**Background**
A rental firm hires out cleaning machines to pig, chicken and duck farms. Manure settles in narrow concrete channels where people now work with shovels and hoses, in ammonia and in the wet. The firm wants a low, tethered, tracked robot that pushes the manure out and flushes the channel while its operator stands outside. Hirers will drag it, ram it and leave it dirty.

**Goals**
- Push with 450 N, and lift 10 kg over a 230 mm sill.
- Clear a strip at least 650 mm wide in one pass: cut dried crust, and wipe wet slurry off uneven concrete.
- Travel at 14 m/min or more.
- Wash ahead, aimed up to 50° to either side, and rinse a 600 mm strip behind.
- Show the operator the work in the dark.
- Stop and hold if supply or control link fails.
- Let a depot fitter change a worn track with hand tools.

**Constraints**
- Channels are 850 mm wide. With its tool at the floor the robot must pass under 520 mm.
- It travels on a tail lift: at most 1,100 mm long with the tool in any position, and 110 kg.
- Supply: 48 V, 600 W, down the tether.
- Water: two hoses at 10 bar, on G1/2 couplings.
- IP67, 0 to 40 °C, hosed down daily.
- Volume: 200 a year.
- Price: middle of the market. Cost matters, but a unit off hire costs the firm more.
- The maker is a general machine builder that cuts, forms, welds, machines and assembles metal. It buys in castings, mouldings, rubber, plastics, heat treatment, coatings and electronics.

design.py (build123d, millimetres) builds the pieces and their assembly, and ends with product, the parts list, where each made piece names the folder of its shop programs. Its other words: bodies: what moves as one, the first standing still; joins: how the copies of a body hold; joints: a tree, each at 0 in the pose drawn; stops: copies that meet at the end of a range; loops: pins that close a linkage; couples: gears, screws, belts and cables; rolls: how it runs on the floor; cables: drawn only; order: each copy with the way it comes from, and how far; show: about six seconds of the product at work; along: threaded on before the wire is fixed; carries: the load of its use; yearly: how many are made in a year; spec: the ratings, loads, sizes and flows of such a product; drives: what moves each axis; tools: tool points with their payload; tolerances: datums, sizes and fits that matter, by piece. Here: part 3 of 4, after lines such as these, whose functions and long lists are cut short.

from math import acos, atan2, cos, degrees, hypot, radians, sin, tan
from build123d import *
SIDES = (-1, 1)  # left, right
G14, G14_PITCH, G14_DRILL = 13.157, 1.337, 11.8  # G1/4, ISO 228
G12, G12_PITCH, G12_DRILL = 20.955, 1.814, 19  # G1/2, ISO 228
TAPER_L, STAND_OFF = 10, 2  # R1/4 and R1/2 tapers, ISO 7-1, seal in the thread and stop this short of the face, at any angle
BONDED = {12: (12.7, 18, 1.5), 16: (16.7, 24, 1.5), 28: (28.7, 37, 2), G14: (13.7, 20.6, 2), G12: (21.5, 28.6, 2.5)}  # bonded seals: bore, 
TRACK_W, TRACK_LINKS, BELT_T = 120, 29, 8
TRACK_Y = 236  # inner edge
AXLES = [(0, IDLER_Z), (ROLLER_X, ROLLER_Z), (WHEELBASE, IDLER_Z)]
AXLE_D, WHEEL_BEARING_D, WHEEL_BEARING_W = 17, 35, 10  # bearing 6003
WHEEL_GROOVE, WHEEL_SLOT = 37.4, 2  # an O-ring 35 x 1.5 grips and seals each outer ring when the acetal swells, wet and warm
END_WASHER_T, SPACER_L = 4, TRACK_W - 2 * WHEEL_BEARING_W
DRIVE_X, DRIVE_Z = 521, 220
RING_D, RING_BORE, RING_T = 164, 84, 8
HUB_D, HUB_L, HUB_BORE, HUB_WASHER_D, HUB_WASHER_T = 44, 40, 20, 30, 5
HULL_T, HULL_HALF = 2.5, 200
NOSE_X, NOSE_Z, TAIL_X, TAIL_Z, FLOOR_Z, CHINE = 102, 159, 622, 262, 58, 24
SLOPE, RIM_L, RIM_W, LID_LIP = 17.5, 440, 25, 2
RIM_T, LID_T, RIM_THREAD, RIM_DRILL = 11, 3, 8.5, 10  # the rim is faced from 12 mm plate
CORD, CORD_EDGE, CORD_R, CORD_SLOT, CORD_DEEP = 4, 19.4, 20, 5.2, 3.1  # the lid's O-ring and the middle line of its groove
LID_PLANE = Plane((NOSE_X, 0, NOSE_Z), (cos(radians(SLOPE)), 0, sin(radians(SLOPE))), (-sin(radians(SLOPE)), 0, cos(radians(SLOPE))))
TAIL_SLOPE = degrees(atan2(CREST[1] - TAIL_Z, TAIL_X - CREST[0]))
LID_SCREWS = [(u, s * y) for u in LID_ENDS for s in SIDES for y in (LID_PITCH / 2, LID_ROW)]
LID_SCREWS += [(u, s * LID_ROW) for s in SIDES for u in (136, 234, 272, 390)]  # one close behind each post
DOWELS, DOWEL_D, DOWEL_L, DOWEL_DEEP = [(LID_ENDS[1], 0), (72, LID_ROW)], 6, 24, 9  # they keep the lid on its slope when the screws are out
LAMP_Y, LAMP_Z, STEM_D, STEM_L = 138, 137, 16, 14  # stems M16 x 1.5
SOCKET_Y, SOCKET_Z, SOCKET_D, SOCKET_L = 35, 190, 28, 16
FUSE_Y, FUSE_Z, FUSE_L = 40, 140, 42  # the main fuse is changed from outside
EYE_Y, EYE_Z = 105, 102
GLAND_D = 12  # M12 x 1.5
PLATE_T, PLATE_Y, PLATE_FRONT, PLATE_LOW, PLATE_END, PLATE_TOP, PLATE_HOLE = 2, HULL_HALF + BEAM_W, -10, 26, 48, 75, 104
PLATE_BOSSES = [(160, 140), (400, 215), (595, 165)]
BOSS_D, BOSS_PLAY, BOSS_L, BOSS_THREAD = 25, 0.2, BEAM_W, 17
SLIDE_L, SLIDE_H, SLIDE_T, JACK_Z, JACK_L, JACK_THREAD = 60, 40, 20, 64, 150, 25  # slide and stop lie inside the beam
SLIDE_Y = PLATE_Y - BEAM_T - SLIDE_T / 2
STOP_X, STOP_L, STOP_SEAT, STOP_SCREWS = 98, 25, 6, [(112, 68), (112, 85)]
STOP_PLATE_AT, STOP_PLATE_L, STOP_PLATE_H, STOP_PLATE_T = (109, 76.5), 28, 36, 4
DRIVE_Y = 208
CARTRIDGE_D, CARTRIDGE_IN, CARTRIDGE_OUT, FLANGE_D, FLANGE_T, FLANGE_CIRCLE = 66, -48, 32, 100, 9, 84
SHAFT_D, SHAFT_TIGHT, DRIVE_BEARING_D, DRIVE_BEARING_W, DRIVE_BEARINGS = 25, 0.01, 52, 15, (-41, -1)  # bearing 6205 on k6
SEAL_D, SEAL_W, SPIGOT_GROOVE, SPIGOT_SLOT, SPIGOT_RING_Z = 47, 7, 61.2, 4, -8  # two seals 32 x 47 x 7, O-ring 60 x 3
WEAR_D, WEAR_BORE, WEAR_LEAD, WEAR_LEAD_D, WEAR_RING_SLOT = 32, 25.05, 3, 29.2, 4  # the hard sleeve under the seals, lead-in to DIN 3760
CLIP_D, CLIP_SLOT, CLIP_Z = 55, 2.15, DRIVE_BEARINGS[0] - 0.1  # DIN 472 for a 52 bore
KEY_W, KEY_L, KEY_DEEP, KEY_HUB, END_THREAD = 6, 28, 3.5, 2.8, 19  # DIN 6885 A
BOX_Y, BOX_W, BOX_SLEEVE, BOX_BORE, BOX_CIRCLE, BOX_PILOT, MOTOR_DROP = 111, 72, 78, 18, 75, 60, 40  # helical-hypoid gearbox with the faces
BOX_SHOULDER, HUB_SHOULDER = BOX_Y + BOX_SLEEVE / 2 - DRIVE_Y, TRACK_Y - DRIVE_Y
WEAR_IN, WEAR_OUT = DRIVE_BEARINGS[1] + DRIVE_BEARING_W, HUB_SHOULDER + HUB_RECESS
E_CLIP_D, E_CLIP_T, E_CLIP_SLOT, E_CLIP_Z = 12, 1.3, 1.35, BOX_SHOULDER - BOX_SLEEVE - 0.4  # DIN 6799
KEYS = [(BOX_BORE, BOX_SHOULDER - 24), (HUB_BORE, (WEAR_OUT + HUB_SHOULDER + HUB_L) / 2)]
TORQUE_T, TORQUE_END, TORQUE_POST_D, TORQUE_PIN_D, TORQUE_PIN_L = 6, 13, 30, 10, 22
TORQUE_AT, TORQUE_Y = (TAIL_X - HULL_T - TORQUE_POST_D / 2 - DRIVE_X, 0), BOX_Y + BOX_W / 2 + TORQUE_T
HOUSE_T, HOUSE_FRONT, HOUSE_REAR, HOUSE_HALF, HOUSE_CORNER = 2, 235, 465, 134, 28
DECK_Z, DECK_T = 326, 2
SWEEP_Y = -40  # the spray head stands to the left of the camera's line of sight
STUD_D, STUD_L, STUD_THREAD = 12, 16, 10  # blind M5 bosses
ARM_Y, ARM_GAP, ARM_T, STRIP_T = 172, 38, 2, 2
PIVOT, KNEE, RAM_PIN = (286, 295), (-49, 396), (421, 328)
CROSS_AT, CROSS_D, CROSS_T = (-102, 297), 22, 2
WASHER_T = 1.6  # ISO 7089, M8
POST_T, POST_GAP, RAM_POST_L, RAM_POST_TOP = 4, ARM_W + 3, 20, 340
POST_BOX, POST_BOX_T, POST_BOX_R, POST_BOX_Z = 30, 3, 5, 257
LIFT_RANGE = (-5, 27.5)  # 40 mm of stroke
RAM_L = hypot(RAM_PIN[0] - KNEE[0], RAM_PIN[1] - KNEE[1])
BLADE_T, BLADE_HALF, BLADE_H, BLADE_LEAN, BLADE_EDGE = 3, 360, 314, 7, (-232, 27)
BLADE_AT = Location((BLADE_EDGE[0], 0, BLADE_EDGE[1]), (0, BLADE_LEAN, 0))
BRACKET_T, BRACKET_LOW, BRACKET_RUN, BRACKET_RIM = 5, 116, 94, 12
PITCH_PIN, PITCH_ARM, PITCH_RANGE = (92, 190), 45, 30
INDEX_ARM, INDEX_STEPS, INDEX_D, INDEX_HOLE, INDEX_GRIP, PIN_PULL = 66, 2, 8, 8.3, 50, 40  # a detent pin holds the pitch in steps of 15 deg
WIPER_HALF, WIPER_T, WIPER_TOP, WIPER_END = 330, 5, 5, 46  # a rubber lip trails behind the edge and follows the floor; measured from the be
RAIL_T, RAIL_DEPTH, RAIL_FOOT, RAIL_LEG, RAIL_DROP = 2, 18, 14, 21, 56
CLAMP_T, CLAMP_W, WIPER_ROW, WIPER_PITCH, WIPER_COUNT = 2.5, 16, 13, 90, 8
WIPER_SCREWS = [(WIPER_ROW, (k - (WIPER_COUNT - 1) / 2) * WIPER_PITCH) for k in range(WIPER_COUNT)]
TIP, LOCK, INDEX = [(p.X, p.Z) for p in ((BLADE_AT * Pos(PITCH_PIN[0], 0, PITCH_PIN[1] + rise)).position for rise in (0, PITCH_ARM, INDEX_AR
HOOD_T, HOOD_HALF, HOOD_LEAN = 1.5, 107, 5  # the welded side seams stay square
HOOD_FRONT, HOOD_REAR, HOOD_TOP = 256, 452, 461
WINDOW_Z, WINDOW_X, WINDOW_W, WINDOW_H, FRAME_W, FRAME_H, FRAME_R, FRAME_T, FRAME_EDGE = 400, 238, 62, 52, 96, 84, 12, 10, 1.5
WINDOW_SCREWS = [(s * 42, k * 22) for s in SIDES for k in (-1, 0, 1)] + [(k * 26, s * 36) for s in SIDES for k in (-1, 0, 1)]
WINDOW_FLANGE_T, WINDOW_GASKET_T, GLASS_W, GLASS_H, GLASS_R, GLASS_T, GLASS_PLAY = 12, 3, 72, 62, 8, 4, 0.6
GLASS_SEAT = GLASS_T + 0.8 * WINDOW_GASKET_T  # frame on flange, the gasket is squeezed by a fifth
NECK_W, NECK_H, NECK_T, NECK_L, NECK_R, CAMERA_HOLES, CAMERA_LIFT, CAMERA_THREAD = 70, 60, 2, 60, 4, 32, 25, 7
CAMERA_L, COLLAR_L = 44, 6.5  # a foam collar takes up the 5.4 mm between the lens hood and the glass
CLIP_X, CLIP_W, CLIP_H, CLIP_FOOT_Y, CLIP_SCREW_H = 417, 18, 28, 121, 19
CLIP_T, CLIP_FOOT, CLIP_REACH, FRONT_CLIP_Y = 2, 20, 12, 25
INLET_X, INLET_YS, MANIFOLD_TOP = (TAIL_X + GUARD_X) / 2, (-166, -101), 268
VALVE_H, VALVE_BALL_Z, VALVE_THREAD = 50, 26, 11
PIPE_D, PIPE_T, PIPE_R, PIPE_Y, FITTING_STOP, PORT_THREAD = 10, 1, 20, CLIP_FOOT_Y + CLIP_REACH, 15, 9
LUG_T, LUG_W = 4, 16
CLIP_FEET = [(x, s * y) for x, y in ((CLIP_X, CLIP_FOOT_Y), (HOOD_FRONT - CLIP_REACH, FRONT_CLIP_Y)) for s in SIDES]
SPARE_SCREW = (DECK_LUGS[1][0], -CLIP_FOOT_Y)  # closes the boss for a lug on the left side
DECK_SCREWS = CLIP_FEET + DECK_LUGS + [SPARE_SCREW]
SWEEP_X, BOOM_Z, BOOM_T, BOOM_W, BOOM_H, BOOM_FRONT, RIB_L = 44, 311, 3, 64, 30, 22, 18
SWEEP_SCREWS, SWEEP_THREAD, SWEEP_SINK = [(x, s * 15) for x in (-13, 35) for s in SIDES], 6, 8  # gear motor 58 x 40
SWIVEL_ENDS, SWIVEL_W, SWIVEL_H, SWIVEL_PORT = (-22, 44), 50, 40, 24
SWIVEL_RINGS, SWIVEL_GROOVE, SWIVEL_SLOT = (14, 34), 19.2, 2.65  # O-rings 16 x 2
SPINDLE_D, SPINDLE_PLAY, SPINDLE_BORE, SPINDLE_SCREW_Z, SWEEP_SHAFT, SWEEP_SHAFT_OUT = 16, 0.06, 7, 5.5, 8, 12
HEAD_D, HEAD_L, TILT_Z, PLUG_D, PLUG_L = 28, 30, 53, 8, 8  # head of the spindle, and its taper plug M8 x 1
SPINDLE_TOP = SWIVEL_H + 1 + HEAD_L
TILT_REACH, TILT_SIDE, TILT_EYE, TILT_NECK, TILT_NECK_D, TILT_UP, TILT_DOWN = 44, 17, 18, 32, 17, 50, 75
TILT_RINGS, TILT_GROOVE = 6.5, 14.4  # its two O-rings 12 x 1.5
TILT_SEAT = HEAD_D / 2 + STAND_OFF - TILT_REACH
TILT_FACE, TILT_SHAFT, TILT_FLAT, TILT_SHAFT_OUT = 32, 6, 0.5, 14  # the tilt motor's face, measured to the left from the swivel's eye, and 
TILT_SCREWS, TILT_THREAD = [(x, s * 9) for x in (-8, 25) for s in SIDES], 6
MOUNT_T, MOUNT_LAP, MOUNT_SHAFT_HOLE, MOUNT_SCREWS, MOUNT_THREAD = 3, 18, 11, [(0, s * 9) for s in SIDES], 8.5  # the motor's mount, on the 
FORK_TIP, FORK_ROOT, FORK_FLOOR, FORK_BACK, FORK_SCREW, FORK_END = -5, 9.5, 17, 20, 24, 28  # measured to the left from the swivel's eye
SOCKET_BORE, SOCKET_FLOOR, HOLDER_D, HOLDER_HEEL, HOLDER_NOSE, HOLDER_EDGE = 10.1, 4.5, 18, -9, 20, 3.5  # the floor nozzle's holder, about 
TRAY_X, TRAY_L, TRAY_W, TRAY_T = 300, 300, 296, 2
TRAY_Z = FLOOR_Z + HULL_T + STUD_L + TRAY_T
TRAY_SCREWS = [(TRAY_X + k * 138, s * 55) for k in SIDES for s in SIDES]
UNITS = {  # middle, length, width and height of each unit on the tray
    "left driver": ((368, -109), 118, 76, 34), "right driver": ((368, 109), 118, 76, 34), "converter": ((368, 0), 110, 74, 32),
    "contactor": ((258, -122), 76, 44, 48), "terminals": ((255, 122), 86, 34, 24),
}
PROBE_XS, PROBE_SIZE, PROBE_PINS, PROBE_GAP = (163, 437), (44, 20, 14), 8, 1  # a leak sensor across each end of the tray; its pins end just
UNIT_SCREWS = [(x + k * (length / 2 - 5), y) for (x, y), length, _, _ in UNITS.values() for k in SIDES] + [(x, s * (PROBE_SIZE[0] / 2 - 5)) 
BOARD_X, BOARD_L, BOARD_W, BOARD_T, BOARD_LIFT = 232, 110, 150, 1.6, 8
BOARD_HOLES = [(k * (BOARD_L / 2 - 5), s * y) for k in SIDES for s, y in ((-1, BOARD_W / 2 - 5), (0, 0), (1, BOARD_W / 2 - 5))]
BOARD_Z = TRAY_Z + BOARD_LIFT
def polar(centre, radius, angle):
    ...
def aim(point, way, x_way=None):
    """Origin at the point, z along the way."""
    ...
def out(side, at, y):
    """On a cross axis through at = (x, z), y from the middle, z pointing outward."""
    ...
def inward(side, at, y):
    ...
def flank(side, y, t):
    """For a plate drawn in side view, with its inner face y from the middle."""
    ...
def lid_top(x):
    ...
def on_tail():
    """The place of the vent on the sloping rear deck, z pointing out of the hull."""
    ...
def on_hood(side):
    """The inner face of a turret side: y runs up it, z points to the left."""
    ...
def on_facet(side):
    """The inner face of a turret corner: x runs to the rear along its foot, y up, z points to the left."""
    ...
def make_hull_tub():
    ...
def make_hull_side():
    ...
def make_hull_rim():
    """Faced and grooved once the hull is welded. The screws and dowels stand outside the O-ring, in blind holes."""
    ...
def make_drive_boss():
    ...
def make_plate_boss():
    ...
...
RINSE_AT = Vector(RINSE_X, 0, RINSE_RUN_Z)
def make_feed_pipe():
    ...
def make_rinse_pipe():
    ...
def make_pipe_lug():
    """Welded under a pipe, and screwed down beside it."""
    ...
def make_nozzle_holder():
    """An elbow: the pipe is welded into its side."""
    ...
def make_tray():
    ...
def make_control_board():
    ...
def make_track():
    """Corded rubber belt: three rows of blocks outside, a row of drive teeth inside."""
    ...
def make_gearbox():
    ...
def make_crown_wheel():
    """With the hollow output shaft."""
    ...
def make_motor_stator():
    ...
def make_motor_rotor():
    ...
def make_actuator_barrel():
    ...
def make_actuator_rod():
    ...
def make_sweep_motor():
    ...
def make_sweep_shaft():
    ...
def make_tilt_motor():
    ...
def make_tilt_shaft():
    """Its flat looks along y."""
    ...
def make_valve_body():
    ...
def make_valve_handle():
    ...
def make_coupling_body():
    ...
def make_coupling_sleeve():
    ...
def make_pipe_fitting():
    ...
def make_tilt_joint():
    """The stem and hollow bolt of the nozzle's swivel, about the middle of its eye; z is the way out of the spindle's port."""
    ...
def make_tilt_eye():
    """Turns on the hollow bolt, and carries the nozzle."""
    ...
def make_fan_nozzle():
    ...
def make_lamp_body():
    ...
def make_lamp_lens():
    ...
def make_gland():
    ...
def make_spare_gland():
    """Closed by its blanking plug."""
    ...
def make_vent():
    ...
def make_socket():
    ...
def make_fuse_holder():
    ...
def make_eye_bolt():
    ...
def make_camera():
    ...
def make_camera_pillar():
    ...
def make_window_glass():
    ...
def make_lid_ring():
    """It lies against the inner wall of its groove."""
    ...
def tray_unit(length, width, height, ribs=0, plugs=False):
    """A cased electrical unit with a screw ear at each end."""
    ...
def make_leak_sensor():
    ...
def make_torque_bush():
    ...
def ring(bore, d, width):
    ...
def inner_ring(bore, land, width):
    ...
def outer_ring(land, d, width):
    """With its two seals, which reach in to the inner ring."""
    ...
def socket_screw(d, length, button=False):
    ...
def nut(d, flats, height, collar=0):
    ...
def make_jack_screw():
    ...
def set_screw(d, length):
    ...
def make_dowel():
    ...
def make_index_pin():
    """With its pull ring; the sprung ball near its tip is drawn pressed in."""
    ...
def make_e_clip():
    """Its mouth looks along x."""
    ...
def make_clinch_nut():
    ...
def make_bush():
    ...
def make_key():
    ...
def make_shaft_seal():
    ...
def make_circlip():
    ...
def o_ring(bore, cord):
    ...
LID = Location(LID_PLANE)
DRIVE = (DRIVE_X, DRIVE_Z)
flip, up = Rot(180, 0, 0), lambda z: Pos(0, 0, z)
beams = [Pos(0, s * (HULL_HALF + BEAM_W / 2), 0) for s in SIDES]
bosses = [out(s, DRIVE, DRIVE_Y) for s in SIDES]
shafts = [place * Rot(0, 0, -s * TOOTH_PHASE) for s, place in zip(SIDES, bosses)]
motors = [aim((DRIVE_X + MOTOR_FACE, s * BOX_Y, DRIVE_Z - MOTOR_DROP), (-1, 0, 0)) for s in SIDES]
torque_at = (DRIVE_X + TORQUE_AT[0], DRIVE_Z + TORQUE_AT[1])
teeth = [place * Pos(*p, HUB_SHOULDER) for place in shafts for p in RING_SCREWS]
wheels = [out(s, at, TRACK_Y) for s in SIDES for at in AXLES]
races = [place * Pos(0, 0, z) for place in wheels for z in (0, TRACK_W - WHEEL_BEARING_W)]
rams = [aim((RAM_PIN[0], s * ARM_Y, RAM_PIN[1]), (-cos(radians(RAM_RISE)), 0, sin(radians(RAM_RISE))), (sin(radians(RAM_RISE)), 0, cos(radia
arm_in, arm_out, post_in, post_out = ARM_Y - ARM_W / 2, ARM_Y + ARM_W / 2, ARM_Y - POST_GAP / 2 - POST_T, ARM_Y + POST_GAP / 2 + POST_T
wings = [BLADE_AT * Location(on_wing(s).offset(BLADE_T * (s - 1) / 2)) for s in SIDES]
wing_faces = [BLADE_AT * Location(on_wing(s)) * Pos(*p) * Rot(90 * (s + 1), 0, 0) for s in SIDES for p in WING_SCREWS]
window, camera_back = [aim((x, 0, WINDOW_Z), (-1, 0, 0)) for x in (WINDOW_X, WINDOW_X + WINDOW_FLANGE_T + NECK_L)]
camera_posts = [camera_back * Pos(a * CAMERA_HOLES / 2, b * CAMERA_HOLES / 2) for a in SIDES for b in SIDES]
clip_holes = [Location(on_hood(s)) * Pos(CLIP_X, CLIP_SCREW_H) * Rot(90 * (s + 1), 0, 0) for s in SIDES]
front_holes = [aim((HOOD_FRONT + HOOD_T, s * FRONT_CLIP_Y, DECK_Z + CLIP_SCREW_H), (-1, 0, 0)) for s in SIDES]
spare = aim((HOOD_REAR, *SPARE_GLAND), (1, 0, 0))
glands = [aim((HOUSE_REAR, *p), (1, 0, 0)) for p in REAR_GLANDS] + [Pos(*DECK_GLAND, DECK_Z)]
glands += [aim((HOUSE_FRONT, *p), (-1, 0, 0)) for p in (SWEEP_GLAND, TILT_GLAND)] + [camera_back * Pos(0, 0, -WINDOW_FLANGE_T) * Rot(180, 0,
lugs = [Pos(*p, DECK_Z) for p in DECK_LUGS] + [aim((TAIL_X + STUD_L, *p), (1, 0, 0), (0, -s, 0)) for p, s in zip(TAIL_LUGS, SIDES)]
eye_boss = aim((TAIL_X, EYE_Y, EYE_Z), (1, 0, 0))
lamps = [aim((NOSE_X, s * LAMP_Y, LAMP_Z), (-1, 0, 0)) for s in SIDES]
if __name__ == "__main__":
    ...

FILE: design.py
    tether, fuse, head = aim((TAIL_X, SOCKET_Y, SOCKET_Z), (1, 0, 0)), aim((TAIL_X, FUSE_Y, FUSE_Z), (1, 0, 0)), Pos(SWEEP_X, SWEEP_Y, BOOM_Z)
    inlets = [Pos(INLET_X, y, MANIFOLD_TOP + STAND_OFF) for y in INLET_YS]
    couplings = [place * up(VALVE_H + BONDED[G12][2]) for place in inlets]
    holder, rail = aim(RINSE_AT, RINSE_WAY, (0, 1, 0)), BLADE_AT * on_rail()
    tilt, tilt_fork = Location(TILT_AT) * Rot(0, TILT_UP - 90, 0), aim(TILT_AT, (0, -1, 0), TILT_WAY)
    fittings = [aim(end, way) * Pos(0, 0, -FITTING_STOP) for end, way in ((FEED_ROUTE[0], (0, 1, 0)), (RINSE_ROUTE[0], (0, 0, -1)), (FEED_ROUTE[-1], (0, 1, 0)))]
    grub = set_screw(4, 4)
    on_tray = {name: Pos(*unit[0], TRAY_Z) for name, unit in UNITS.items()}
    small_bosses = [Pos(*p, FLOOR_Z + HULL_T) for p in TRAY_SCREWS] + [Pos(*p, DECK_Z - DECK_T - STUD_L) for p in DECK_SCREWS] + [place * up(-STUD_L) for place in lugs[2:] + front_holes]
    clip_screws = [place * up(HOOD_T + CLIP_T) for place in clip_holes + front_holes] + [Pos(*p, DECK_Z + CLIP_T) for p in CLIP_FEET] + [place * up(LUG_T) for place in lugs]
    lock_nuts = [inward(s, p, y) for p, y in ((PIVOT, post_in), (RAM_PIN, post_in + POST_T), (KNEE, arm_in - WASHER_T)) for s in SIDES]
    lock_nuts += [inward(s, p, arm_in - BRACKET_T - WASHER_T) for s in SIDES for p in (TIP, LOCK)]

    def at(piece, places):
        return [place * piece for place in places]

    assembly = Compound(children=[
        Location() * make_hull_tub(),  # Hull tub-1
        *at(make_hull_side(), [flank(s, HULL_HALF - HULL_T, HULL_T) for s in SIDES]),  # Hull side
        LID * make_hull_rim(),  # Hull rim-1
        *at(make_dowel(), [LID * Pos(*p, RIM_T - DOWEL_DEEP) for p in DOWELS]),  # Lid dowel
        *at(make_drive_boss(), bosses),  # Drive boss

        *at(make_tensioner_beam(), beams),  # Tensioner beam
        *at(make_track_beam(), beams),  # Track beam
        *at(make_plate_boss(), [out(s, p, HULL_HALF) for s in SIDES for p in PLATE_BOSSES + AXLES[1:]] + [eye_boss]),  # Plate boss
        *at(make_torque_post(), [inward(s, torque_at, HULL_HALF - HULL_T) for s in SIDES]),  # Torque post
        *at(make_small_boss(), small_bosses),  # Small boss
        Location() * make_rear_guard(),  # Rear guard-1
        aim((TAIL_X + BOSS_L, EYE_Y, EYE_Z), (1, 0, 0), (0, 0, 1)) * make_eye_bolt(),  # Recovery eye-1
        *at(ring(*BONDED[STEM_D]), [*lamps, fuse, spare]),  # Stem seal
        *at(make_lamp_body(), [place * up(BONDED[STEM_D][2]) for place in lamps]),  # Lamp
        *at(make_lamp_lens(), [place * up(BONDED[STEM_D][2]) for place in lamps]),  # Lamp lens
        *at(nut(STEM_D, 24, 8), [place * up(-HULL_T) * flip for place in lamps]),  # Lamp nut
        fuse * up(BONDED[STEM_D][2]) * make_fuse_holder(),  # Fuse holder-1
        fuse * up(-HULL_T) * flip * nut(STEM_D, 24, 8),  # Fuse nut-1
        tether * ring(*BONDED[SOCKET_D]),  # Socket seal-1
        tether * up(BONDED[SOCKET_D][2]) * make_socket(),  # Tether socket-1
        tether * up(-HULL_T) * flip * nut(SOCKET_D, 34, 6),  # Socket nut-1
        *at(ring(*BONDED[GLAND_D]), [*glands, on_tail()]),  # Gland seal
        *at(make_gland(), [place * up(BONDED[GLAND_D][2]) for place in glands]),  # Cable gland
        on_tail() * up(BONDED[GLAND_D][2]) * make_vent(),  # Vent plug-1
        *at(nut(GLAND_D, 18, 5), [place * up(-HOUSE_T) * flip for place in glands[:-1]] + [on_tail() * up(-HULL_T) * flip]),  # Gland nut

        up(TRAY_Z) * make_tray(),  # Tray-1
        *at(make_clinch_nut(), [Pos(*p, TRAY_Z - TRAY_T) * flip for p in UNIT_SCREWS]),  # Clinch nut
        *at(ring(3, 4.2, TRAY_T + BOARD_LIFT), [Pos(BOARD_X + x, y, TRAY_Z - TRAY_T) for x, y in BOARD_HOLES]),  # Board standoff
        Pos(BOARD_X, 0, BOARD_Z) * make_control_board(),  # Control board-1
        *at(socket_screw(3, 6, True), [Pos(BOARD_X + x, y, BOARD_Z + BOARD_T) for x, y in BOARD_HOLES] + [place * up(CAMERA_LIFT + 1.6) for place in camera_posts]),  # Board screw
        *at(tray_unit(*UNITS["left driver"][1:], 9, True), [on_tray["left driver"], on_tray["right driver"]]),  # Motor driver
        on_tray["converter"] * tray_unit(*UNITS["converter"][1:], 9, True),  # Converter-1
        on_tray["contactor"] * tray_unit(*UNITS["contactor"][1:]),  # Contactor-1
        on_tray["terminals"] * tray_unit(*UNITS["terminals"][1:], 5),  # Terminal block-1
        *at(make_leak_sensor(), [Pos(x, 0, TRAY_Z) * Rot(0, 0, 90) for x in PROBE_XS]),  # Leak sensor
        *at(socket_screw(4, 8), [Pos(*p, TRAY_Z + 3) for p in UNIT_SCREWS]),  # Unit screw
        *at(socket_screw(5, 10), [Pos(*p, TRAY_Z) for p in TRAY_SCREWS]),  # Tray screw

        *at(make_bearing_cartridge(), bosses),  # Bearing cartridge
        *at(o_ring(SPIGOT_GROOVE, 3), [place * up(SPIGOT_RING_Z) for place in bosses]),  # Cartridge O-ring
        *at(make_shaft_seal(), [place * up(CARTRIDGE_OUT - k * SEAL_W) for place in bosses for k in (2, 1)]),  # Shaft seal
        *at(make_seal_sleeve(), [place * up(WEAR_IN) for place in shafts]),  # Seal sleeve
        *at(o_ring(HUB_BORE, 3), [place * up(WEAR_OUT - WEAR_RING_SLOT / 2) for place in shafts]),  # Sleeve O-ring
        *at(outer_ring(33.6, DRIVE_BEARING_D, DRIVE_BEARING_W), [place * up(z) for place in bosses for z in DRIVE_BEARINGS]),  # Drive bearing outer
        *at(inner_ring(SHAFT_D, 33.6, DRIVE_BEARING_W), [place * up(z) for place in bosses for z in DRIVE_BEARINGS]),  # Drive bearing inner
        *at(make_circlip(), [place * up(CLIP_Z - 2) for place in bosses]),  # Circlip
        *at(socket_screw(6, 20), [place * Rot(0, 0, 60 * k) * Pos(FLANGE_CIRCLE / 2, 0, FLANGE_T) for place in bosses for k in range(6)]),  # Cartridge screw with thread lock
        *at(make_drive_shaft(), shafts),  # Drive shaft
        *at(make_key(), [place * Pos(d / 2 - KEY_DEEP, 0, z) for place in shafts for d, z in KEYS]),  # Key
        *at(make_gearbox(), [Pos(DRIVE_X, s * BOX_Y, DRIVE_Z) for s in SIDES]),  # Hypoid gearbox
        *at(make_crown_wheel(), [place * up(BOX_Y - DRIVE_Y) for place in shafts]),  # Crown wheel
        *at(make_e_clip(), [place * up(E_CLIP_Z - E_CLIP_T) * Rot(0, 0, 45 * s) for s, place in zip(SIDES, bosses)]),  # Gearbox clip
        *at(make_motor_stator(), motors),  # Track motor stator
        *at(make_motor_rotor(), motors),  # Track motor rotor
        *at(make_torque_arm(), [Pos(DRIVE_X, 0, DRIVE_Z) * flank(s, BOX_Y + BOX_W / 2, TORQUE_T) for s in SIDES]),  # Torque arm
        *at(socket_screw(6, 14, True), [out(s, polar(DRIVE, BOX_CIRCLE / 2, 45 + 90 * k), TORQUE_Y) for s in SIDES for k in range(4)]),  # Gearbox screw with thread lock
        *at(make_torque_bush(), [out(s, torque_at, TORQUE_Y) for s in SIDES]),  # Torque bush
        *at(make_sprocket_hub(), [place * up(HUB_SHOULDER) for place in shafts]),  # Sprocket hub
        *at(make_sprocket(), [place * up(HUB_SHOULDER + RING_T) for place in shafts]),  # Sprocket
        *at(make_sprocket_ring(), [place * up(HUB_SHOULDER + TRACK_W) * flip for place in shafts]),  # Sprocket ring
        *at(socket_screw(6, 20, True), [place * end for end in (flip, up(TRACK_W)) for place in teeth]),  # Sprocket screw with locking patch
        *at(make_hub_washer(), [place * up(HUB_SHOULDER + HUB_L) for place in shafts]),  # Hub washer

        *at(make_side_plate(), [flank(s, PLATE_Y, PLATE_T) for s in SIDES]),  # Side plate
        *at(socket_screw(8, 16, True), [out(s, p, PLATE_Y + PLATE_T) for s in SIDES for p in PLATE_BOSSES]),  # Plate screw with thread lock
        *at(make_front_axle(), [out(s, AXLES[0], PLATE_Y + PLATE_T) for s in SIDES]),  # Front axle
        *at(make_axle(), [out(s, p, PLATE_Y + PLATE_T) for s in SIDES for p in AXLES[1:]]),  # Axle
        *at(make_tension_slide(), [Pos(0, s * SLIDE_Y, 0) for s in SIDES]),  # Tension slide
        *at(make_tension_stop(), [Pos(0, s * SLIDE_Y, 0) for s in SIDES]),  # Tension stop
        *at(make_stop_plate(), [flank(s, PLATE_Y + PLATE_T, STOP_PLATE_T) for s in SIDES]),  # Stop plate
        *at(socket_screw(6, 20), [out(s, p, PLATE_Y + PLATE_T + STOP_PLATE_T) for s in SIDES for p in STOP_SCREWS]),  # Stop screw with thread lock
        *at(make_jack_screw(), [aim((STOP_X + STOP_SEAT - JACK_L, s * SLIDE_Y, JACK_Z), (-1, 0, 0), (0, 0, 1)) for s in SIDES]),  # Jack screw with locking patch
        *at(make_idler_wheel(), [wheels[k] for k in (0, 2, 3, 5)]),  # Idler wheel
        *at(make_road_wheel(), wheels[1::3]),  # Road wheel
        *at(outer_ring(22.8, WHEEL_BEARING_D, WHEEL_BEARING_W), races),  # Wheel bearing outer
        *at(inner_ring(AXLE_D, 22.8, WHEEL_BEARING_W), races),  # Wheel bearing inner
        *at(o_ring(WHEEL_GROOVE - 3, 1.5), [place * up(WHEEL_BEARING_W / 2) for place in races]),  # Wheel O-ring
        *at(make_bearing_spacer(), [place * up(WHEEL_BEARING_W) for place in wheels]),  # Bearing spacer
        *at(make_end_washer(), [place * up(TRACK_W) for place in wheels]),  # End washer
        *at(socket_screw(8, 150), [place * up(TRACK_W + END_WASHER_T) for place in wheels]),  # Axle screw with thread lock
        *at(socket_screw(8, 20), [place * up(HUB_SHOULDER + HUB_L + HUB_WASHER_T) for place in shafts]),  # End screw with thread lock
        *at(make_track(), [Pos(0, s * (TRACK_Y + TRACK_W / 2), 0) for s in SIDES]),  # Rubber track

        LID * Pos(RIM_L / 2, 0, RIM_T - CORD_DEEP / 2) * make_lid_ring(),  # Lid O-ring-1
        LID * up(RIM_T) * make_lid(),  # Lid-1
        *at(socket_screw(6, 10), [LID * Pos(*p, RIM_T + LID_T) for p in LID_SCREWS]),  # Lid screw with thread lock
        Location() * make_house_wall(),  # House wall-1
        aim((HOUSE_REAR, 0, lid_top(HOUSE_REAR)), (1, 0, 0)) * make_house_back(),  # House back-1
        up(DECK_Z - DECK_T) * make_deck(),  # Deck-1
        head * make_boom(),  # Boom-1
        *at(make_boom_rib(), [Pos(0, SWEEP_Y) * flank(s, BOOM_W / 2 - HOUSE_T, HOUSE_T) for s in SIDES]),  # Boom rib
        *at(make_arm_post(), [flank(s, post_out - POST_T, POST_T) for s in SIDES]),  # Arm post
        *at(make_post_box(), [out(s, (PIVOT[0], POST_BOX_Z), post_in + POST_T) for s in SIDES]),  # Post box
        *at(make_actuator_post(), [Pos(0, s * ARM_Y, 0) for s in SIDES]),  # Actuator post
        *at(make_post_tie(), [flank(s, post_in, POST_T) for s in SIDES]),  # Post tie

        Location() * make_turret_hood(),  # Turret hood-1
        *at(make_turret_side(), [Location(on_hood(s).offset(-HOOD_T * (s + 1) / 2)) for s in SIDES]),  # Turret side
        *at(make_turret_corner(), [Location(on_facet(s).offset(-HOOD_T * (s + 1) / 2)) for s in SIDES]),  # Turret corner
        camera_back * make_camera_neck(),  # Camera neck-1
        camera_back * make_camera_back(),  # Camera back-1
        window * up(-WINDOW_FLANGE_T) * make_window_flange(),  # Window flange-1
        window * make_window_gasket(),  # Window gasket-1
        window * up(GLASS_SEAT - GLASS_T) * make_window_glass(),  # Window glass-1
        window * make_window_frame(),  # Window frame-1
        *at(socket_screw(4, 16), [window * Pos(*p, FRAME_T) for p in WINDOW_SCREWS]),  # Window screw
        *at(make_camera_pillar(), camera_posts),  # Camera pillar
        camera_back * up(CAMERA_LIFT) * make_camera(),  # Camera-1
        camera_back * up(CAMERA_LIFT + CAMERA_L) * ring(16, 22, COLLAR_L),  # Lens collar-1
        *at(make_turret_clip(), [Pos(CLIP_X, 0, 0) * Rot(0, 0, 90 * (1 - s)) for s in SIDES]),  # Turret clip
        *at(make_front_clip(), [Pos(HOOD_FRONT, s * FRONT_CLIP_Y, DECK_Z) for s in SIDES]),  # Front clip
        *at(socket_screw(5, 12), clip_screws),  # Clip screw
        *at(nut(5, 8, 4.7, 1.5), [place * flip for place in clip_holes]),  # Clip nut
        Pos(*SPARE_SCREW, DECK_Z) * socket_screw(5, 10),  # Deck screw-1
        spare * up(BONDED[STEM_D][2]) * make_spare_gland(),  # Spare gland-1
        spare * up(-HOOD_T) * flip * nut(STEM_D, 24, 8),  # Spare gland nut-1

        head * up(-BOOM_T) * make_sweep_motor(),  # Sweep motor-1
        head * up(-BOOM_T) * make_sweep_shaft(),  # Sweep motor shaft-1
        head * make_swivel_block(),  # Swivel block-1
        *at(socket_screw(4, 40), [head * Pos(*p, SWIVEL_H - SWEEP_SINK) for p in SWEEP_SCREWS]),  # Swivel screw
        head * make_spray_spindle(),  # Spray spindle-1
        *at(o_ring(SWIVEL_GROOVE - 4, 2), [head * up(z) for z in SWIVEL_RINGS]),  # Spindle O-ring
        head * aim((-SWEEP_SHAFT / 2 - 3, 0, SPINDLE_SCREW_Z), (-1, 0, 0)) * grub,  # Set screw with thread lock-1
        head * up(SPINDLE_TOP) * set_screw(PLUG_D, PLUG_L),  # Spindle plug-1
        Location(TILT_AT) * Rot(0, -90, 0) * make_tilt_joint(),  # Tilt joint-1
        tilt * make_tilt_eye(),  # Tilt eye-1
        *at(o_ring(TILT_GROOVE - 3, 1.5), [tilt * out(s, (0, 0), TILT_RINGS) for s in SIDES]),  # Tilt O-ring
        tilt * up(TILT_NECK + STAND_OFF) * Rot(0, 0, 90) * make_fan_nozzle(),  # Fan nozzle-1
        head * make_tilt_mount(),  # Tilt mount-1
        *at(socket_screw(4, 10), [head * Pos(*p, SPINDLE_TOP + MOUNT_T) for p in MOUNT_SCREWS]),  # Mount screw with thread lock
        head * on_mount() * make_tilt_motor(),  # Tilt motor-1
        *at(socket_screw(3, 8, True), [head * on_mount() * Pos(*p, MOUNT_T) for p in TILT_SCREWS]),  # Tilt screw with thread lock
        tilt_fork * make_tilt_shaft(),  # Tilt motor shaft-1
        tilt_fork * make_tilt_fork(),  # Tilt fork-1
        tilt_fork * aim((0, TILT_SHAFT / 2 - TILT_FLAT + 4, FORK_SCREW), (0, 1, 0)) * grub,  # Set screw with thread lock-2
        holder * make_nozzle_holder(),  # Nozzle holder-1
        holder * up(HOLDER_NOSE + STAND_OFF) * make_fan_nozzle(),  # Floor nozzle-1
        Pos(INLET_X, 0, 0) * make_manifold(),  # Manifold-1
        *at(make_valve_body(), inlets),  # Ball valve
        *at(make_valve_handle(), [place * up(VALVE_BALL_Z) for place in inlets]),  # Valve handle
        *at(ring(*BONDED[G12]), [place * up(VALVE_H) for place in inlets]),  # Coupling seal
        *at(make_coupling_body(), couplings),  # Quick coupling
        *at(make_coupling_sleeve(), couplings),  # Coupling sleeve
        *at(ring(*BONDED[G14]), [place * up(-BONDED[G14][2]) for place in fittings]),  # Fitting seal
        *at(make_pipe_fitting(), fittings),  # Pipe fitting
        Location() * make_feed_pipe(),  # Feed pipe-1
        Location() * make_rinse_pipe(),  # Rinse pipe-1
        *at(make_pipe_lug(), lugs),  # Pipe lug

        *at(make_arm_plate(), [flank(s, y, ARM_T) for s in SIDES for y in (arm_in, arm_out - ARM_T)]),  # Arm plate
        *at(make_arm_cap(), [Pos(0, s * ARM_Y, 0) for s in SIDES]),  # Arm cap
        *at(make_arm_belly(), [Pos(0, s * ARM_Y, 0) for s in SIDES]),  # Arm belly
        *at(make_arm_hub(), [out(s, PIVOT, arm_in) for s in SIDES]),  # Arm hub
        *at(make_arm_spacer(), [out(s, p, arm_in + ARM_T) for s in SIDES for p in (TIP, LOCK)]),  # Arm spacer
        out(1, CROSS_AT, 0) * make_cross_tube(),  # Cross tube-1
        *at(make_bush(), [place for s in SIDES for place in (inward(s, PIVOT, arm_in), out(s, PIVOT, arm_out))]),  # Pivot bush
        *at(make_pivot_sleeve(), [out(s, PIVOT, post_in + POST_T) for s in SIDES]),  # Pivot sleeve
        *at(ring(8.4, 16, WASHER_T), [out(s, PIVOT, post_out) for s in SIDES]),  # Pivot washer
        *at(socket_screw(8, 65), [out(s, PIVOT, post_out + WASHER_T) for s in SIDES]),  # Pivot bolt
        *at(make_actuator_barrel(), rams),  # Lift actuator
        *at(make_actuator_rod(), [place * up(RAM_L) for place in rams]),  # Actuator rod
        *at(make_eye_sleeve(), [out(s, p, arm_in + ARM_T) for p in (RAM_PIN, KNEE) for s in SIDES]),  # Eye sleeve
        *at(socket_screw(8, 55), [out(s, RAM_PIN, post_out - POST_T) for s in SIDES]),  # Eye bolt
        *at(ring(8.4, 16, WASHER_T), [place for s in SIDES for place in (out(s, KNEE, arm_out), inward(s, KNEE, arm_in))]),  # Knee washer
        *at(socket_screw(8, 60), [out(s, KNEE, arm_out + WASHER_T) for s in SIDES]),  # Knee bolt
        *at(socket_screw(8, 60), [out(s, p, arm_out) for s in SIDES for p in (TIP, LOCK)]),  # Pitch bolt
        *at(ring(8.4, 16, WASHER_T), [inward(s, p, arm_in - BRACKET_T) for s in SIDES for p in (TIP, LOCK)]),  # Pitch washer
        *at(nut(8, 13, 6.8, 2.4), lock_nuts),  # Lock nut
        *at(make_index_pin(), [out(s, INDEX, arm_out) * Rot(0, 0, 90) for s in SIDES]),  # Pitch pin

        BLADE_AT * make_blade(),  # Blade-1
        *at(make_blade_wing(), wings),  # Blade wing
        *at(make_blade_cheek(), [BLADE_AT * flank(s, BLADE_HALF - BLADE_T, BLADE_T) for s in SIDES]),  # Blade cheek
        BLADE_AT * make_left_blade_bracket(),  # Left blade bracket-1
        BLADE_AT * make_right_blade_bracket(),  # Right blade bracket-1
        *at(socket_screw(6, 16, True), wing_faces),  # Blade screw
        *at(nut(6, 10, 5.2, 1.8), [place * up(-BLADE_T - BRACKET_T) * flip for place in wing_faces]),  # Blade nut
        BLADE_AT * make_wiper_rail(),  # Wiper rail-1
        rail * make_wiper(),  # Wiper-1
        rail * up(WIPER_T) * make_wiper_clamp(),  # Wiper clamp-1
        *at(socket_screw(5, 20, True), [rail * Pos(*p, WIPER_T + CLAMP_T) for p in WIPER_SCREWS]),  # Wiper screw
        *at(nut(5, 8, 4.7, 1.5), [rail * Pos(*p, -RAIL_T) * flip for p in WIPER_SCREWS]),  # Wiper nut
    ])


def n(piece, *numbers):
    """Names of copies."""
    return [f"{piece}-{k}" for k in numbers]


def span(piece, first, last):
    return n(piece, *range(first, last + 1))


def thread(male, d, pitch, start, end):
    return {"male": male, "d": d, "pitch": pitch, "from": list(start), "to": list(end)}


def stub(d, pitch, length):
    return [thread(True, d, pitch, (0, 0, 0), (0, 0, -length))]


def bought(name, material, finish, grams, **more):
    return {"bought": name, "material": material, "finish": finish, "grams": grams, **more}


def put(copies, way=None, travel=60):
    return {"put": copies, "from": list(way), "travel": travel} if way else {"put": copies}


def group(name, *steps):
    return {"group": name, "steps": list(steps)}


STEEL, ALUMINIUM = "stainless steel 304", "aluminium 6061-T6"
MADE = {name: (STEEL, "stainless steel") for name in (
    "Hull tub", "Hull side", "Hull rim", "Drive boss", "Plate boss", "Torque post", "Small boss", "Rear guard", "Bearing cartridge", "Drive shaft",
    "Tensioner beam", "Track beam", "Side plate", "Axle", "Front axle", "Tension slide", "Tension stop", "Stop plate", "End washer", "Hub washer", "Lid", "House wall", "House back", "Deck", "Boom", "Boom rib", "Arm post", "Actuator post", "Post tie",
    "Turret hood", "Turret side", "Turret corner", "Camera neck", "Camera back", "Window flange", "Window frame", "Turret clip", "Front clip", "Spray spindle", "Nozzle holder", "Manifold",
    "Feed pipe", "Rinse pipe", "Pipe lug", "Arm plate", "Arm cap", "Arm belly", "Arm hub", "Arm spacer", "Cross tube", "Pivot sleeve",
    "Blade", "Blade wing", "Blade cheek", "Left blade bracket", "Right blade bracket", "Wiper rail", "Wiper clamp", "Post box", "Tilt mount", "Tilt fork")}
MADE |= {name: ("acetal (POM)", "black plastic") for name in ("Idler wheel", "Road wheel", "Sprocket", "Sprocket ring")}
MADE |= {name: ("rubber NBR", "black rubber") for name in ("Window gasket", "Wiper")} | {"Seal sleeve": ("stainless steel 420", "stainless steel")}
MADE |= {name: ("phosphor bronze", "bronze") for name in ("Swivel block", "Eye sleeve")}
MADE |= {"Sprocket hub": (ALUMINIUM, "black paint"), "Bearing spacer": (ALUMINIUM, "aluminium"), "Control board": ("FR4", "green plastic")}
MADE |= {name: ("aluminium 5052-H32", "aluminium") for name in ("Tray", "Torque arm")}

FASTENERS = {  # stainless A2-70; the bearings are of hardened stainless steel, greased and sealed on both sides
    "Clinch nut": "CLINCH M4", "Board standoff": "STANDOFF M3x10", "Board screw": "ISO7380 M3x6", "Unit screw": "ISO4762 M4x8", "Tray screw": "ISO4762 M5x10",
    "Cartridge screw with thread lock": "ISO4762 M6x20", "Gearbox screw with thread lock": "ISO7380 M6x14", "Gearbox clip": "DIN6799 12", "Lid dowel": "ISO2338 6x24",
    "Sprocket screw with locking patch": "ISO7380 M6x20", "Plate screw with thread lock": "ISO7380 M8x16", "Axle screw with thread lock": "ISO4762 M8x150",
    "Stop screw with thread lock": "ISO4762 M6x20", "Jack screw with locking patch": "ISO4017 M10x150", "End screw with thread lock": "ISO4762 M8x20",
    "Lid screw with thread lock": "ISO4762 M6x10", "Window screw": "ISO4762 M4x16", "Clip screw": "ISO4762 M5x12", "Clip nut": "ISO7040 M5", "Swivel screw": "ISO4762 M4x40",
    "Set screw with thread lock": "ISO4026 M4x4", "Blade screw": "ISO7380 M6x16", "Blade nut": "ISO7040 M6", "Pivot bolt": "ISO4762 M8x65", "Pivot washer": "ISO7089 M8",
    "Eye bolt": "ISO4762 M8x55", "Knee bolt": "ISO4762 M8x60", "Knee washer": "ISO7089 M8", "Pitch bolt": "ISO4762 M8x60", "Pitch washer": "ISO7089 M8", "Lock nut": "ISO7040 M8",
    "Wiper screw": "ISO7380 M5x20", "Wiper nut": "ISO7040 M5", "Deck screw": "ISO4762 M5x10", "Mount screw with thread lock": "ISO4762 M4x10", "Tilt screw with thread lock": "ISO7380 M3x8",
    "Drive bearing outer": "BEARING 6205", "Drive bearing inner": "BEARING 6205", "Wheel bearing outer": "BEARING 6003", "Wheel bearing inner": "BEARING 6003",
}
GEAR_MOTOR = "brushless motor 48 V 150 W 3000 rpm with Hall encoder, thermistor and spring brake 0.5 N m, on helical-hypoid gearbox 100:1, 85 % efficient"
ACTUATOR = "tubular electric linear actuator 35 mm, in line, 24 V 1.8 A 2000 N, 3.5 mm/s, stroke 40 between end switches, self-locking to 4000 N, Hall encoder, plug, IP67"
SWEEP_MOTOR = "sealed worm gear motor 24 V 10 rpm, 3.5 N m, 58 x 40, shaft 8 mm, absolute encoder, plug, IP67"
TILT_MOTOR = "sealed worm gear motor 24 V 10 rpm, 1 N m, 46 x 32, shaft 6 mm, absolute encoder, plug, IP67"
VALVE = "ball valve, taper R1/2 with thread sealant to G1/2 female, butterfly handle, 30 bar"
TILT = "rotary elbow, taper R1/4 with thread sealant to G1/4 female, O-ring sealed, turns under pressure, 20 bar"
THIN_NUT = bought("thin lock nut M16 x 1.5, stainless A2", "stainless steel", "stainless steel", 18, threads=[thread(False, STEM_D, 1.5, (0, 0, 0), (0, 0, 8))])
COUPLING = "water quick coupling socket G1/2, 30 bar"
LAMP = "LED lamp 24 V 6 W, IP68, stem M16 x 1.5"
SOCKET = "circular connector 28 mm, 8 pins, keyed, panel, 60 V 25 A, IP68"
BOUGHT = {
    "Rubber track": bought("rubber track belt 120 x 60 x 29, corded, endless", "rubber", "black rubber", 4700),
    "Hypoid gearbox": bought(GEAR_MOTOR, "aluminium", "grey paint", 1500, threads=[
        thread(False, 6, 1, (x, s * BOX_W / 2, z), (x, s * (BOX_W / 2 - 10), z)) for s in SIDES for x, z in (polar((0, 0), BOX_CIRCLE / 2, 45 + 90 * k) for k in range(4))]),
    "Crown wheel": bought(GEAR_MOTOR, "steel", "steel", 600),
    "Track motor stator": bought(GEAR_MOTOR, "aluminium and steel", "black paint", 1500),
    "Track motor rotor": bought(GEAR_MOTOR, "steel", "steel", 700),
    "Torque bush": bought("flanged polyurethane bush 10 x 16 x 12, flange 22, 90 Shore A", "polyurethane rubber", "black rubber", 2.4),
    "Lift actuator": bought(ACTUATOR, "aluminium", "#e6e8ea paint", 950),
    "Actuator rod": bought(ACTUATOR, "stainless steel", "stainless steel", 300),
    "Sweep motor": bought(SWEEP_MOTOR, "zinc alloy", "black paint", 420, threads=[thread(False, 4, 0.7, (*p, 0), (*p, -SWEEP_THREAD)) for p in SWEEP_SCREWS]),
    "Sweep motor shaft": bought(SWEEP_MOTOR, "stainless steel", "stainless steel", 16),
    "Tilt motor": bought(TILT_MOTOR, "zinc alloy", "black paint", 200, threads=[thread(False, 3, 0.5, (*p, 0), (*p, -TILT_THREAD)) for p in TILT_SCREWS]),
    "Tilt motor shaft": bought(TILT_MOTOR, "stainless steel", "stainless steel", 7.5),
    "Motor driver": bought("brushless motor driver 48 V, 5 A limit, isolated RS-485, Hall and thermistor inputs, brake output", "aluminium", "black paint", 300),
    "Converter": bought("isolated DC-DC converter 48 V to 24 V 10 A, potted", "aluminium", "aluminium", 300),
    "Contactor": bought("DC contactor 60 V 50 A, coil 24 V 3 W", "plastic", "black plastic", 190),
    "Fuse holder": bought("panel fuse holder M16 x 1.5, IP68, screw cap, with cartridge fuse 6.3 x 32, 125 V DC 15 A", "plastic", "black plastic", 20, threads=stub(STEM_D, 1.5, STEM_L)),
    "Terminal block": bought("distribution terminal block, 2 poles of 4 ways, 60 A", "plastic", "grey plastic", 80),
    "Leak sensor": bought("water leak sensor 5 V with two pin electrodes", "plastic", "white plastic", 12),
    "Camera": bought("board camera 38 x 38, 24 V 4 W, analogue HD on a twisted pair, M12 lens with hood and ring of infrared LEDs", "plastic", "black plastic", 35),
    "Camera pillar": bought("brass pillar M3 x 25 with a 6 mm stud, hexagon 5.5", "brass", "brass", 5.5,
                              threads=stub(3, 0.5, 6) + [thread(False, 3, 0.5, (0, 0, CAMERA_LIFT), (0, 0, CAMERA_LIFT - 6))]),
    "Lens collar": bought("self-adhesive foam ring 16 x 22 x 6.5, EPDM", "foam", "black rubber", 0.2),  # keeps the infrared ring's glare off the lens
    "Window glass": bought("toughened glass pane 72 x 62 x 4", "glass", "clear", 44),
    "Lamp": bought(LAMP, "stainless steel", "stainless steel", 130, threads=stub(STEM_D, 1.5, STEM_L)),
    "Lamp lens": bought(LAMP, "glass", "clear", 10),
    "Tether socket": bought(SOCKET, "brass", "nickel", 75, threads=stub(SOCKET_D, 1.5, SOCKET_L)),
    "Lamp nut": THIN_NUT,
    "Fuse nut": THIN_NUT,
    "Spare gland nut": THIN_NUT,
    "Spare gland": bought("brass cable gland M16 x 1.5 with blanking plug, IP68", "brass", "nickel", 45, threads=stub(STEM_D, 1.5, STEM_L)),
    "Gland nut": bought("gland lock nut M12 x 1.5, stainless A2", "stainless steel", "stainless steel", 6.5, threads=[thread(False, GLAND_D, 1.5, (0, 0, 0), (0, 0, 5))]),
    "Socket nut": bought("panel nut M28 x 1.5", "brass", "nickel", 18, threads=[thread(False, SOCKET_D, 1.5, (0, 0, 0), (0, 0, 6))]),
    "Cable gland": bought("stainless cable gland M12 x 1.5, cable 3 to 6.5 mm, IP68", "stainless steel", "stainless steel", 20, threads=stub(GLAND_D, 1.5, 10)),
    "Vent plug": bought("membrane vent and leak-test plug M12 x 1.5, IP68", "stainless steel", "stainless steel", 15, threads=stub(GLAND_D, 1.5, 10)),
    "Lid O-ring": bought("endless O-ring of 4 mm cord, 1500 long, NBR 70", "rubber NBR", "black rubber", 23),
    "Recovery eye": bought("eye bolt DIN580 M8, 140 kg, stainless A2", "stainless steel", "stainless steel", 50, threads=stub(8, 1.25, 13)),
    "Ball valve": bought(VALVE, "stainless steel", "stainless steel", 140, threads=stub(G12, G12_PITCH, VALVE_THREAD) + [thread(False, G12, G12_PITCH, (0, 0, VALVE_H), (0, 0, VALVE_H - VALVE_THREAD - 1))]),
    "Valve handle": bought(VALVE, "aluminium", "yellow paint", 20),
    "Quick coupling": bought(COUPLING, "stainless steel", "stainless steel", 300, threads=stub(G12, G12_PITCH, VALVE_THREAD)),
    "Coupling sleeve": bought(COUPLING, "brass", "brass", 90),
    "Pipe fitting": bought("compression fitting G1/4 for tube 10, 100 bar", "stainless steel", "stainless steel", 45, threads=stub(G14, G14_PITCH, PORT_THREAD)),
    "Tilt joint": bought(TILT, "stainless steel", "stainless steel", 90, threads=[thread(True, G14, G14_PITCH, *[(0, TILT_SIDE, TILT_SEAT - z) for z in (0, TAPER_L)])]),
    "Tilt eye": bought(TILT, "brass", "brass", 58, threads=[thread(False, G14, G14_PITCH, (0, 0, TILT_NECK), (0, 0, TILT_NECK - PORT_THREAD - 1))]),
    "Tilt O-ring": bought(TILT, "rubber NBR", "black rubber", 0.1),
    "Fan nozzle": bought("flat fan nozzle, taper R1/4 with thread sealant, 65 degrees, 12 l/min at 10 bar, with guard ring", "brass", "brass", 50, threads=stub(G14, G14_PITCH, TAPER_L)),
    "Floor nozzle": bought("flat fan nozzle, taper R1/4 with thread sealant, 120 degrees, 12 l/min at 10 bar, with guard ring", "brass", "brass", 50, threads=stub(G14, G14_PITCH, TAPER_L)),
    "Spindle plug": bought("taper screw plug DIN906 M8x1 with thread sealant, stainless, hexagon socket 4", "stainless steel", "stainless steel", 2.7, threads=stub(PLUG_D, 1, PLUG_L)),
    "Pitch pin": bought("detent pin 8 x 50 with ring, stainless, 30 kN double shear", "stainless steel", "stainless steel", 28),
    "Shaft seal": bought("rotary shaft seal 32 x 47 x 7, type AS, FKM, stainless spring", "rubber FKM", "black rubber", 13),  # two a side, main lips toward the water, packed with grease between them
    "Circlip": bought("bore circlip DIN 472 52 x 2, groove 55 x 2.15", "spring steel", "blackened spring steel", 8.8),
    "Key": bought("parallel key DIN 6885 A 6 x 6 x 28, stainless A4", "stainless steel", "stainless steel", 7.6),
    "Pivot bush": bought("flanged composite bush 12 x 14 x 9, flange 20", "bronze with PTFE lining", "bronze", 4),
    "Cartridge O-ring": {"bought": "ORING 60x3"},
    "Sleeve O-ring": {"bought": "ORING 20x3"},
    "Spindle O-ring": {"bought": "ORING 16x2"},
    "Wheel O-ring": {"bought": "ORING 35x1.5"},
}
BOUGHT |= {name: bought("bonded seal {}, {:g} x {:g} x {:g}, stainless with a nitrile lip".format(size, *BONDED[d]), "stainless steel", "stainless steel", grams) for name, size, d, grams in (
    ("Gland seal", "M12", GLAND_D, 1.2), ("Stem seal", "M16", STEM_D, 2.2), ("Socket seal", "M28", SOCKET_D, 5.5), ("Fitting seal", "G1/4", G14, 2.3), ("Coupling seal", "G1/2", G12, 4.4))}

UP, DOWN, FRONT, REAR, LEFT, RIGHT = (0, 0, 1), (0, 0, -1), (-1, 0, 0), (1, 0, 0), (0, -1, 0), (0, 1, 0)
LID_UP, TAIL_UP = tuple(LID_PLANE.z_dir), (sin(radians(TAIL_SLOPE)), 0, cos(radians(TAIL_SLOPE)))
RAIL_UP = (BLADE_AT * on_rail()).z_axis.direction
WHEELS = ["Idler wheel-1", "Road wheel-1", "Idler wheel-2", "Idler wheel-3", "Road wheel-2", "Idler wheel-4"]
bodies = {"hull": ["Hull tub-1"], "arms": span("Arm plate", 1, 4) + span("Arm spacer", 1, 4) + span("Pivot bush", 1, 4) + span("Pitch bolt", 1, 4) + span("Pitch washer", 1, 4)
          + span("Lock nut", 5, 10) + [c for piece in ("Arm cap", "Arm belly", "Arm hub") for c in n(piece, 1, 2)] + n("Eye sleeve", 3, 4) + n("Knee bolt", 1, 2) + span("Knee washer", 1, 4) + ["Cross tube-1"],
          "blade": ["Blade-1", "Left blade bracket-1", "Right blade bracket-1"] + n("Blade wing", 1, 2) + n("Blade cheek", 1, 2) + span("Blade screw", 1, 8) + span("Blade nut", 1, 8)
          + ["Wiper rail-1", "Wiper-1", "Wiper clamp-1"] + span("Wiper screw", 1, WIPER_COUNT) + span("Wiper nut", 1, WIPER_COUNT),
          "spray head": ["Spray spindle-1", "Sweep motor shaft-1", "Set screw with thread lock-1", "Spindle plug-1", "Tilt joint-1", "Tilt mount-1", "Tilt motor-1"]
          + n("Mount screw with thread lock", 1, 2) + span("Tilt screw with thread lock", 1, 4),
          "nozzle": ["Tilt eye-1", "Fan nozzle-1", "Tilt fork-1", "Tilt motor shaft-1", "Set screw with thread lock-2"] + n("Tilt O-ring", 1, 2)}
joints = [  # the actuators' end switches end the lift; sweep and tilt have no stops, and are kept to their ranges by their encoders
    {"name": "lift", "type": "hinge", "on": "hull", "moves": "arms", "at": [PIVOT[0], 0, PIVOT[1]], "axis": [0, 1, 0], "range": list(LIFT_RANGE)},
    {"name": "blade pitch", "type": "hinge", "on": "arms", "moves": "blade", "at": [TIP[0], 0, TIP[1]], "axis": [0, -1, 0], "range": [0, PITCH_RANGE], "holds_by": ["Left blade bracket-1", "Arm plate-1"],
     "after": {"lift": 10, "left pitch pin": PIN_PULL, "right pitch pin": PIN_PULL}},
    {"name": "sweep", "type": "hinge", "on": "hull", "moves": "spray head", "at": [SWEEP_X, SWEEP_Y, BOOM_Z], "axis": [0, 0, 1], "range": [-60, 60]},
    {"name": "nozzle tilt", "type": "hinge", "on": "spray head", "moves": "nozzle", "at": list(TILT_AT), "axis": [0, -1, 0], "range": [0, TILT_UP + TILT_DOWN]},
]
drives = [{"joint": "sweep", "by": ["Sweep motor-1", "Sweep motor shaft-1"], "rated": 3.5, "peak": 5, "speed": 60},
          {"joint": "nozzle tilt", "by": ["Tilt motor-1", "Tilt motor shaft-1"], "rated": 1, "peak": 1.5, "speed": 60}]
loops, couples, rolling = [], [], []
welds = [("Hull tub-1", c) for c in n("Hull side", 1, 2) + n("Small boss", 1, 2, 3, 4, 12, 13) + ["Hull rim-1", "Manifold-1", "Rear guard-1", "Plate boss-11"]]  # TIG
welds += [("Manifold-1", "Rear guard-1"), ("Blade-1", "Wiper rail-1")]
welds += [("Lid-1", c) for c in ["House wall-1", "House back-1"]] + [("House wall-1", "House back-1"), ("House wall-1", "Boom-1")]
welds += [("Deck-1", c) for c in ["House wall-1", "House back-1"] + span("Small boss", 5, 11)]
welds += [("Turret hood-1", c) for c in n("Turret side", 1, 2) + n("Turret corner", 1, 2) + n("Small boss", 14, 15) + ["Camera neck-1"]] + [("Camera neck-1", "Camera back-1"), ("Camera neck-1", "Window flange-1")]
welds += [("Rinse pipe-1", "Nozzle holder-1"), ("Rinse pipe-1", "Pipe lug-4")]
welds += [("Feed pipe-1", c) for c in span("Pipe lug", 1, 3)]
presses = [("Tray-1", c) for c in span("Clinch nut", 1, 14) + span("Board standoff", 1, 6)] + [("Hull rim-1", c) for c in n("Lid dowel", 1, 2)]
hull_steps, drive_steps, gear_steps, post_steps, arm_steps, pin_steps, blade_steps = [], [], [], [], [], [], []
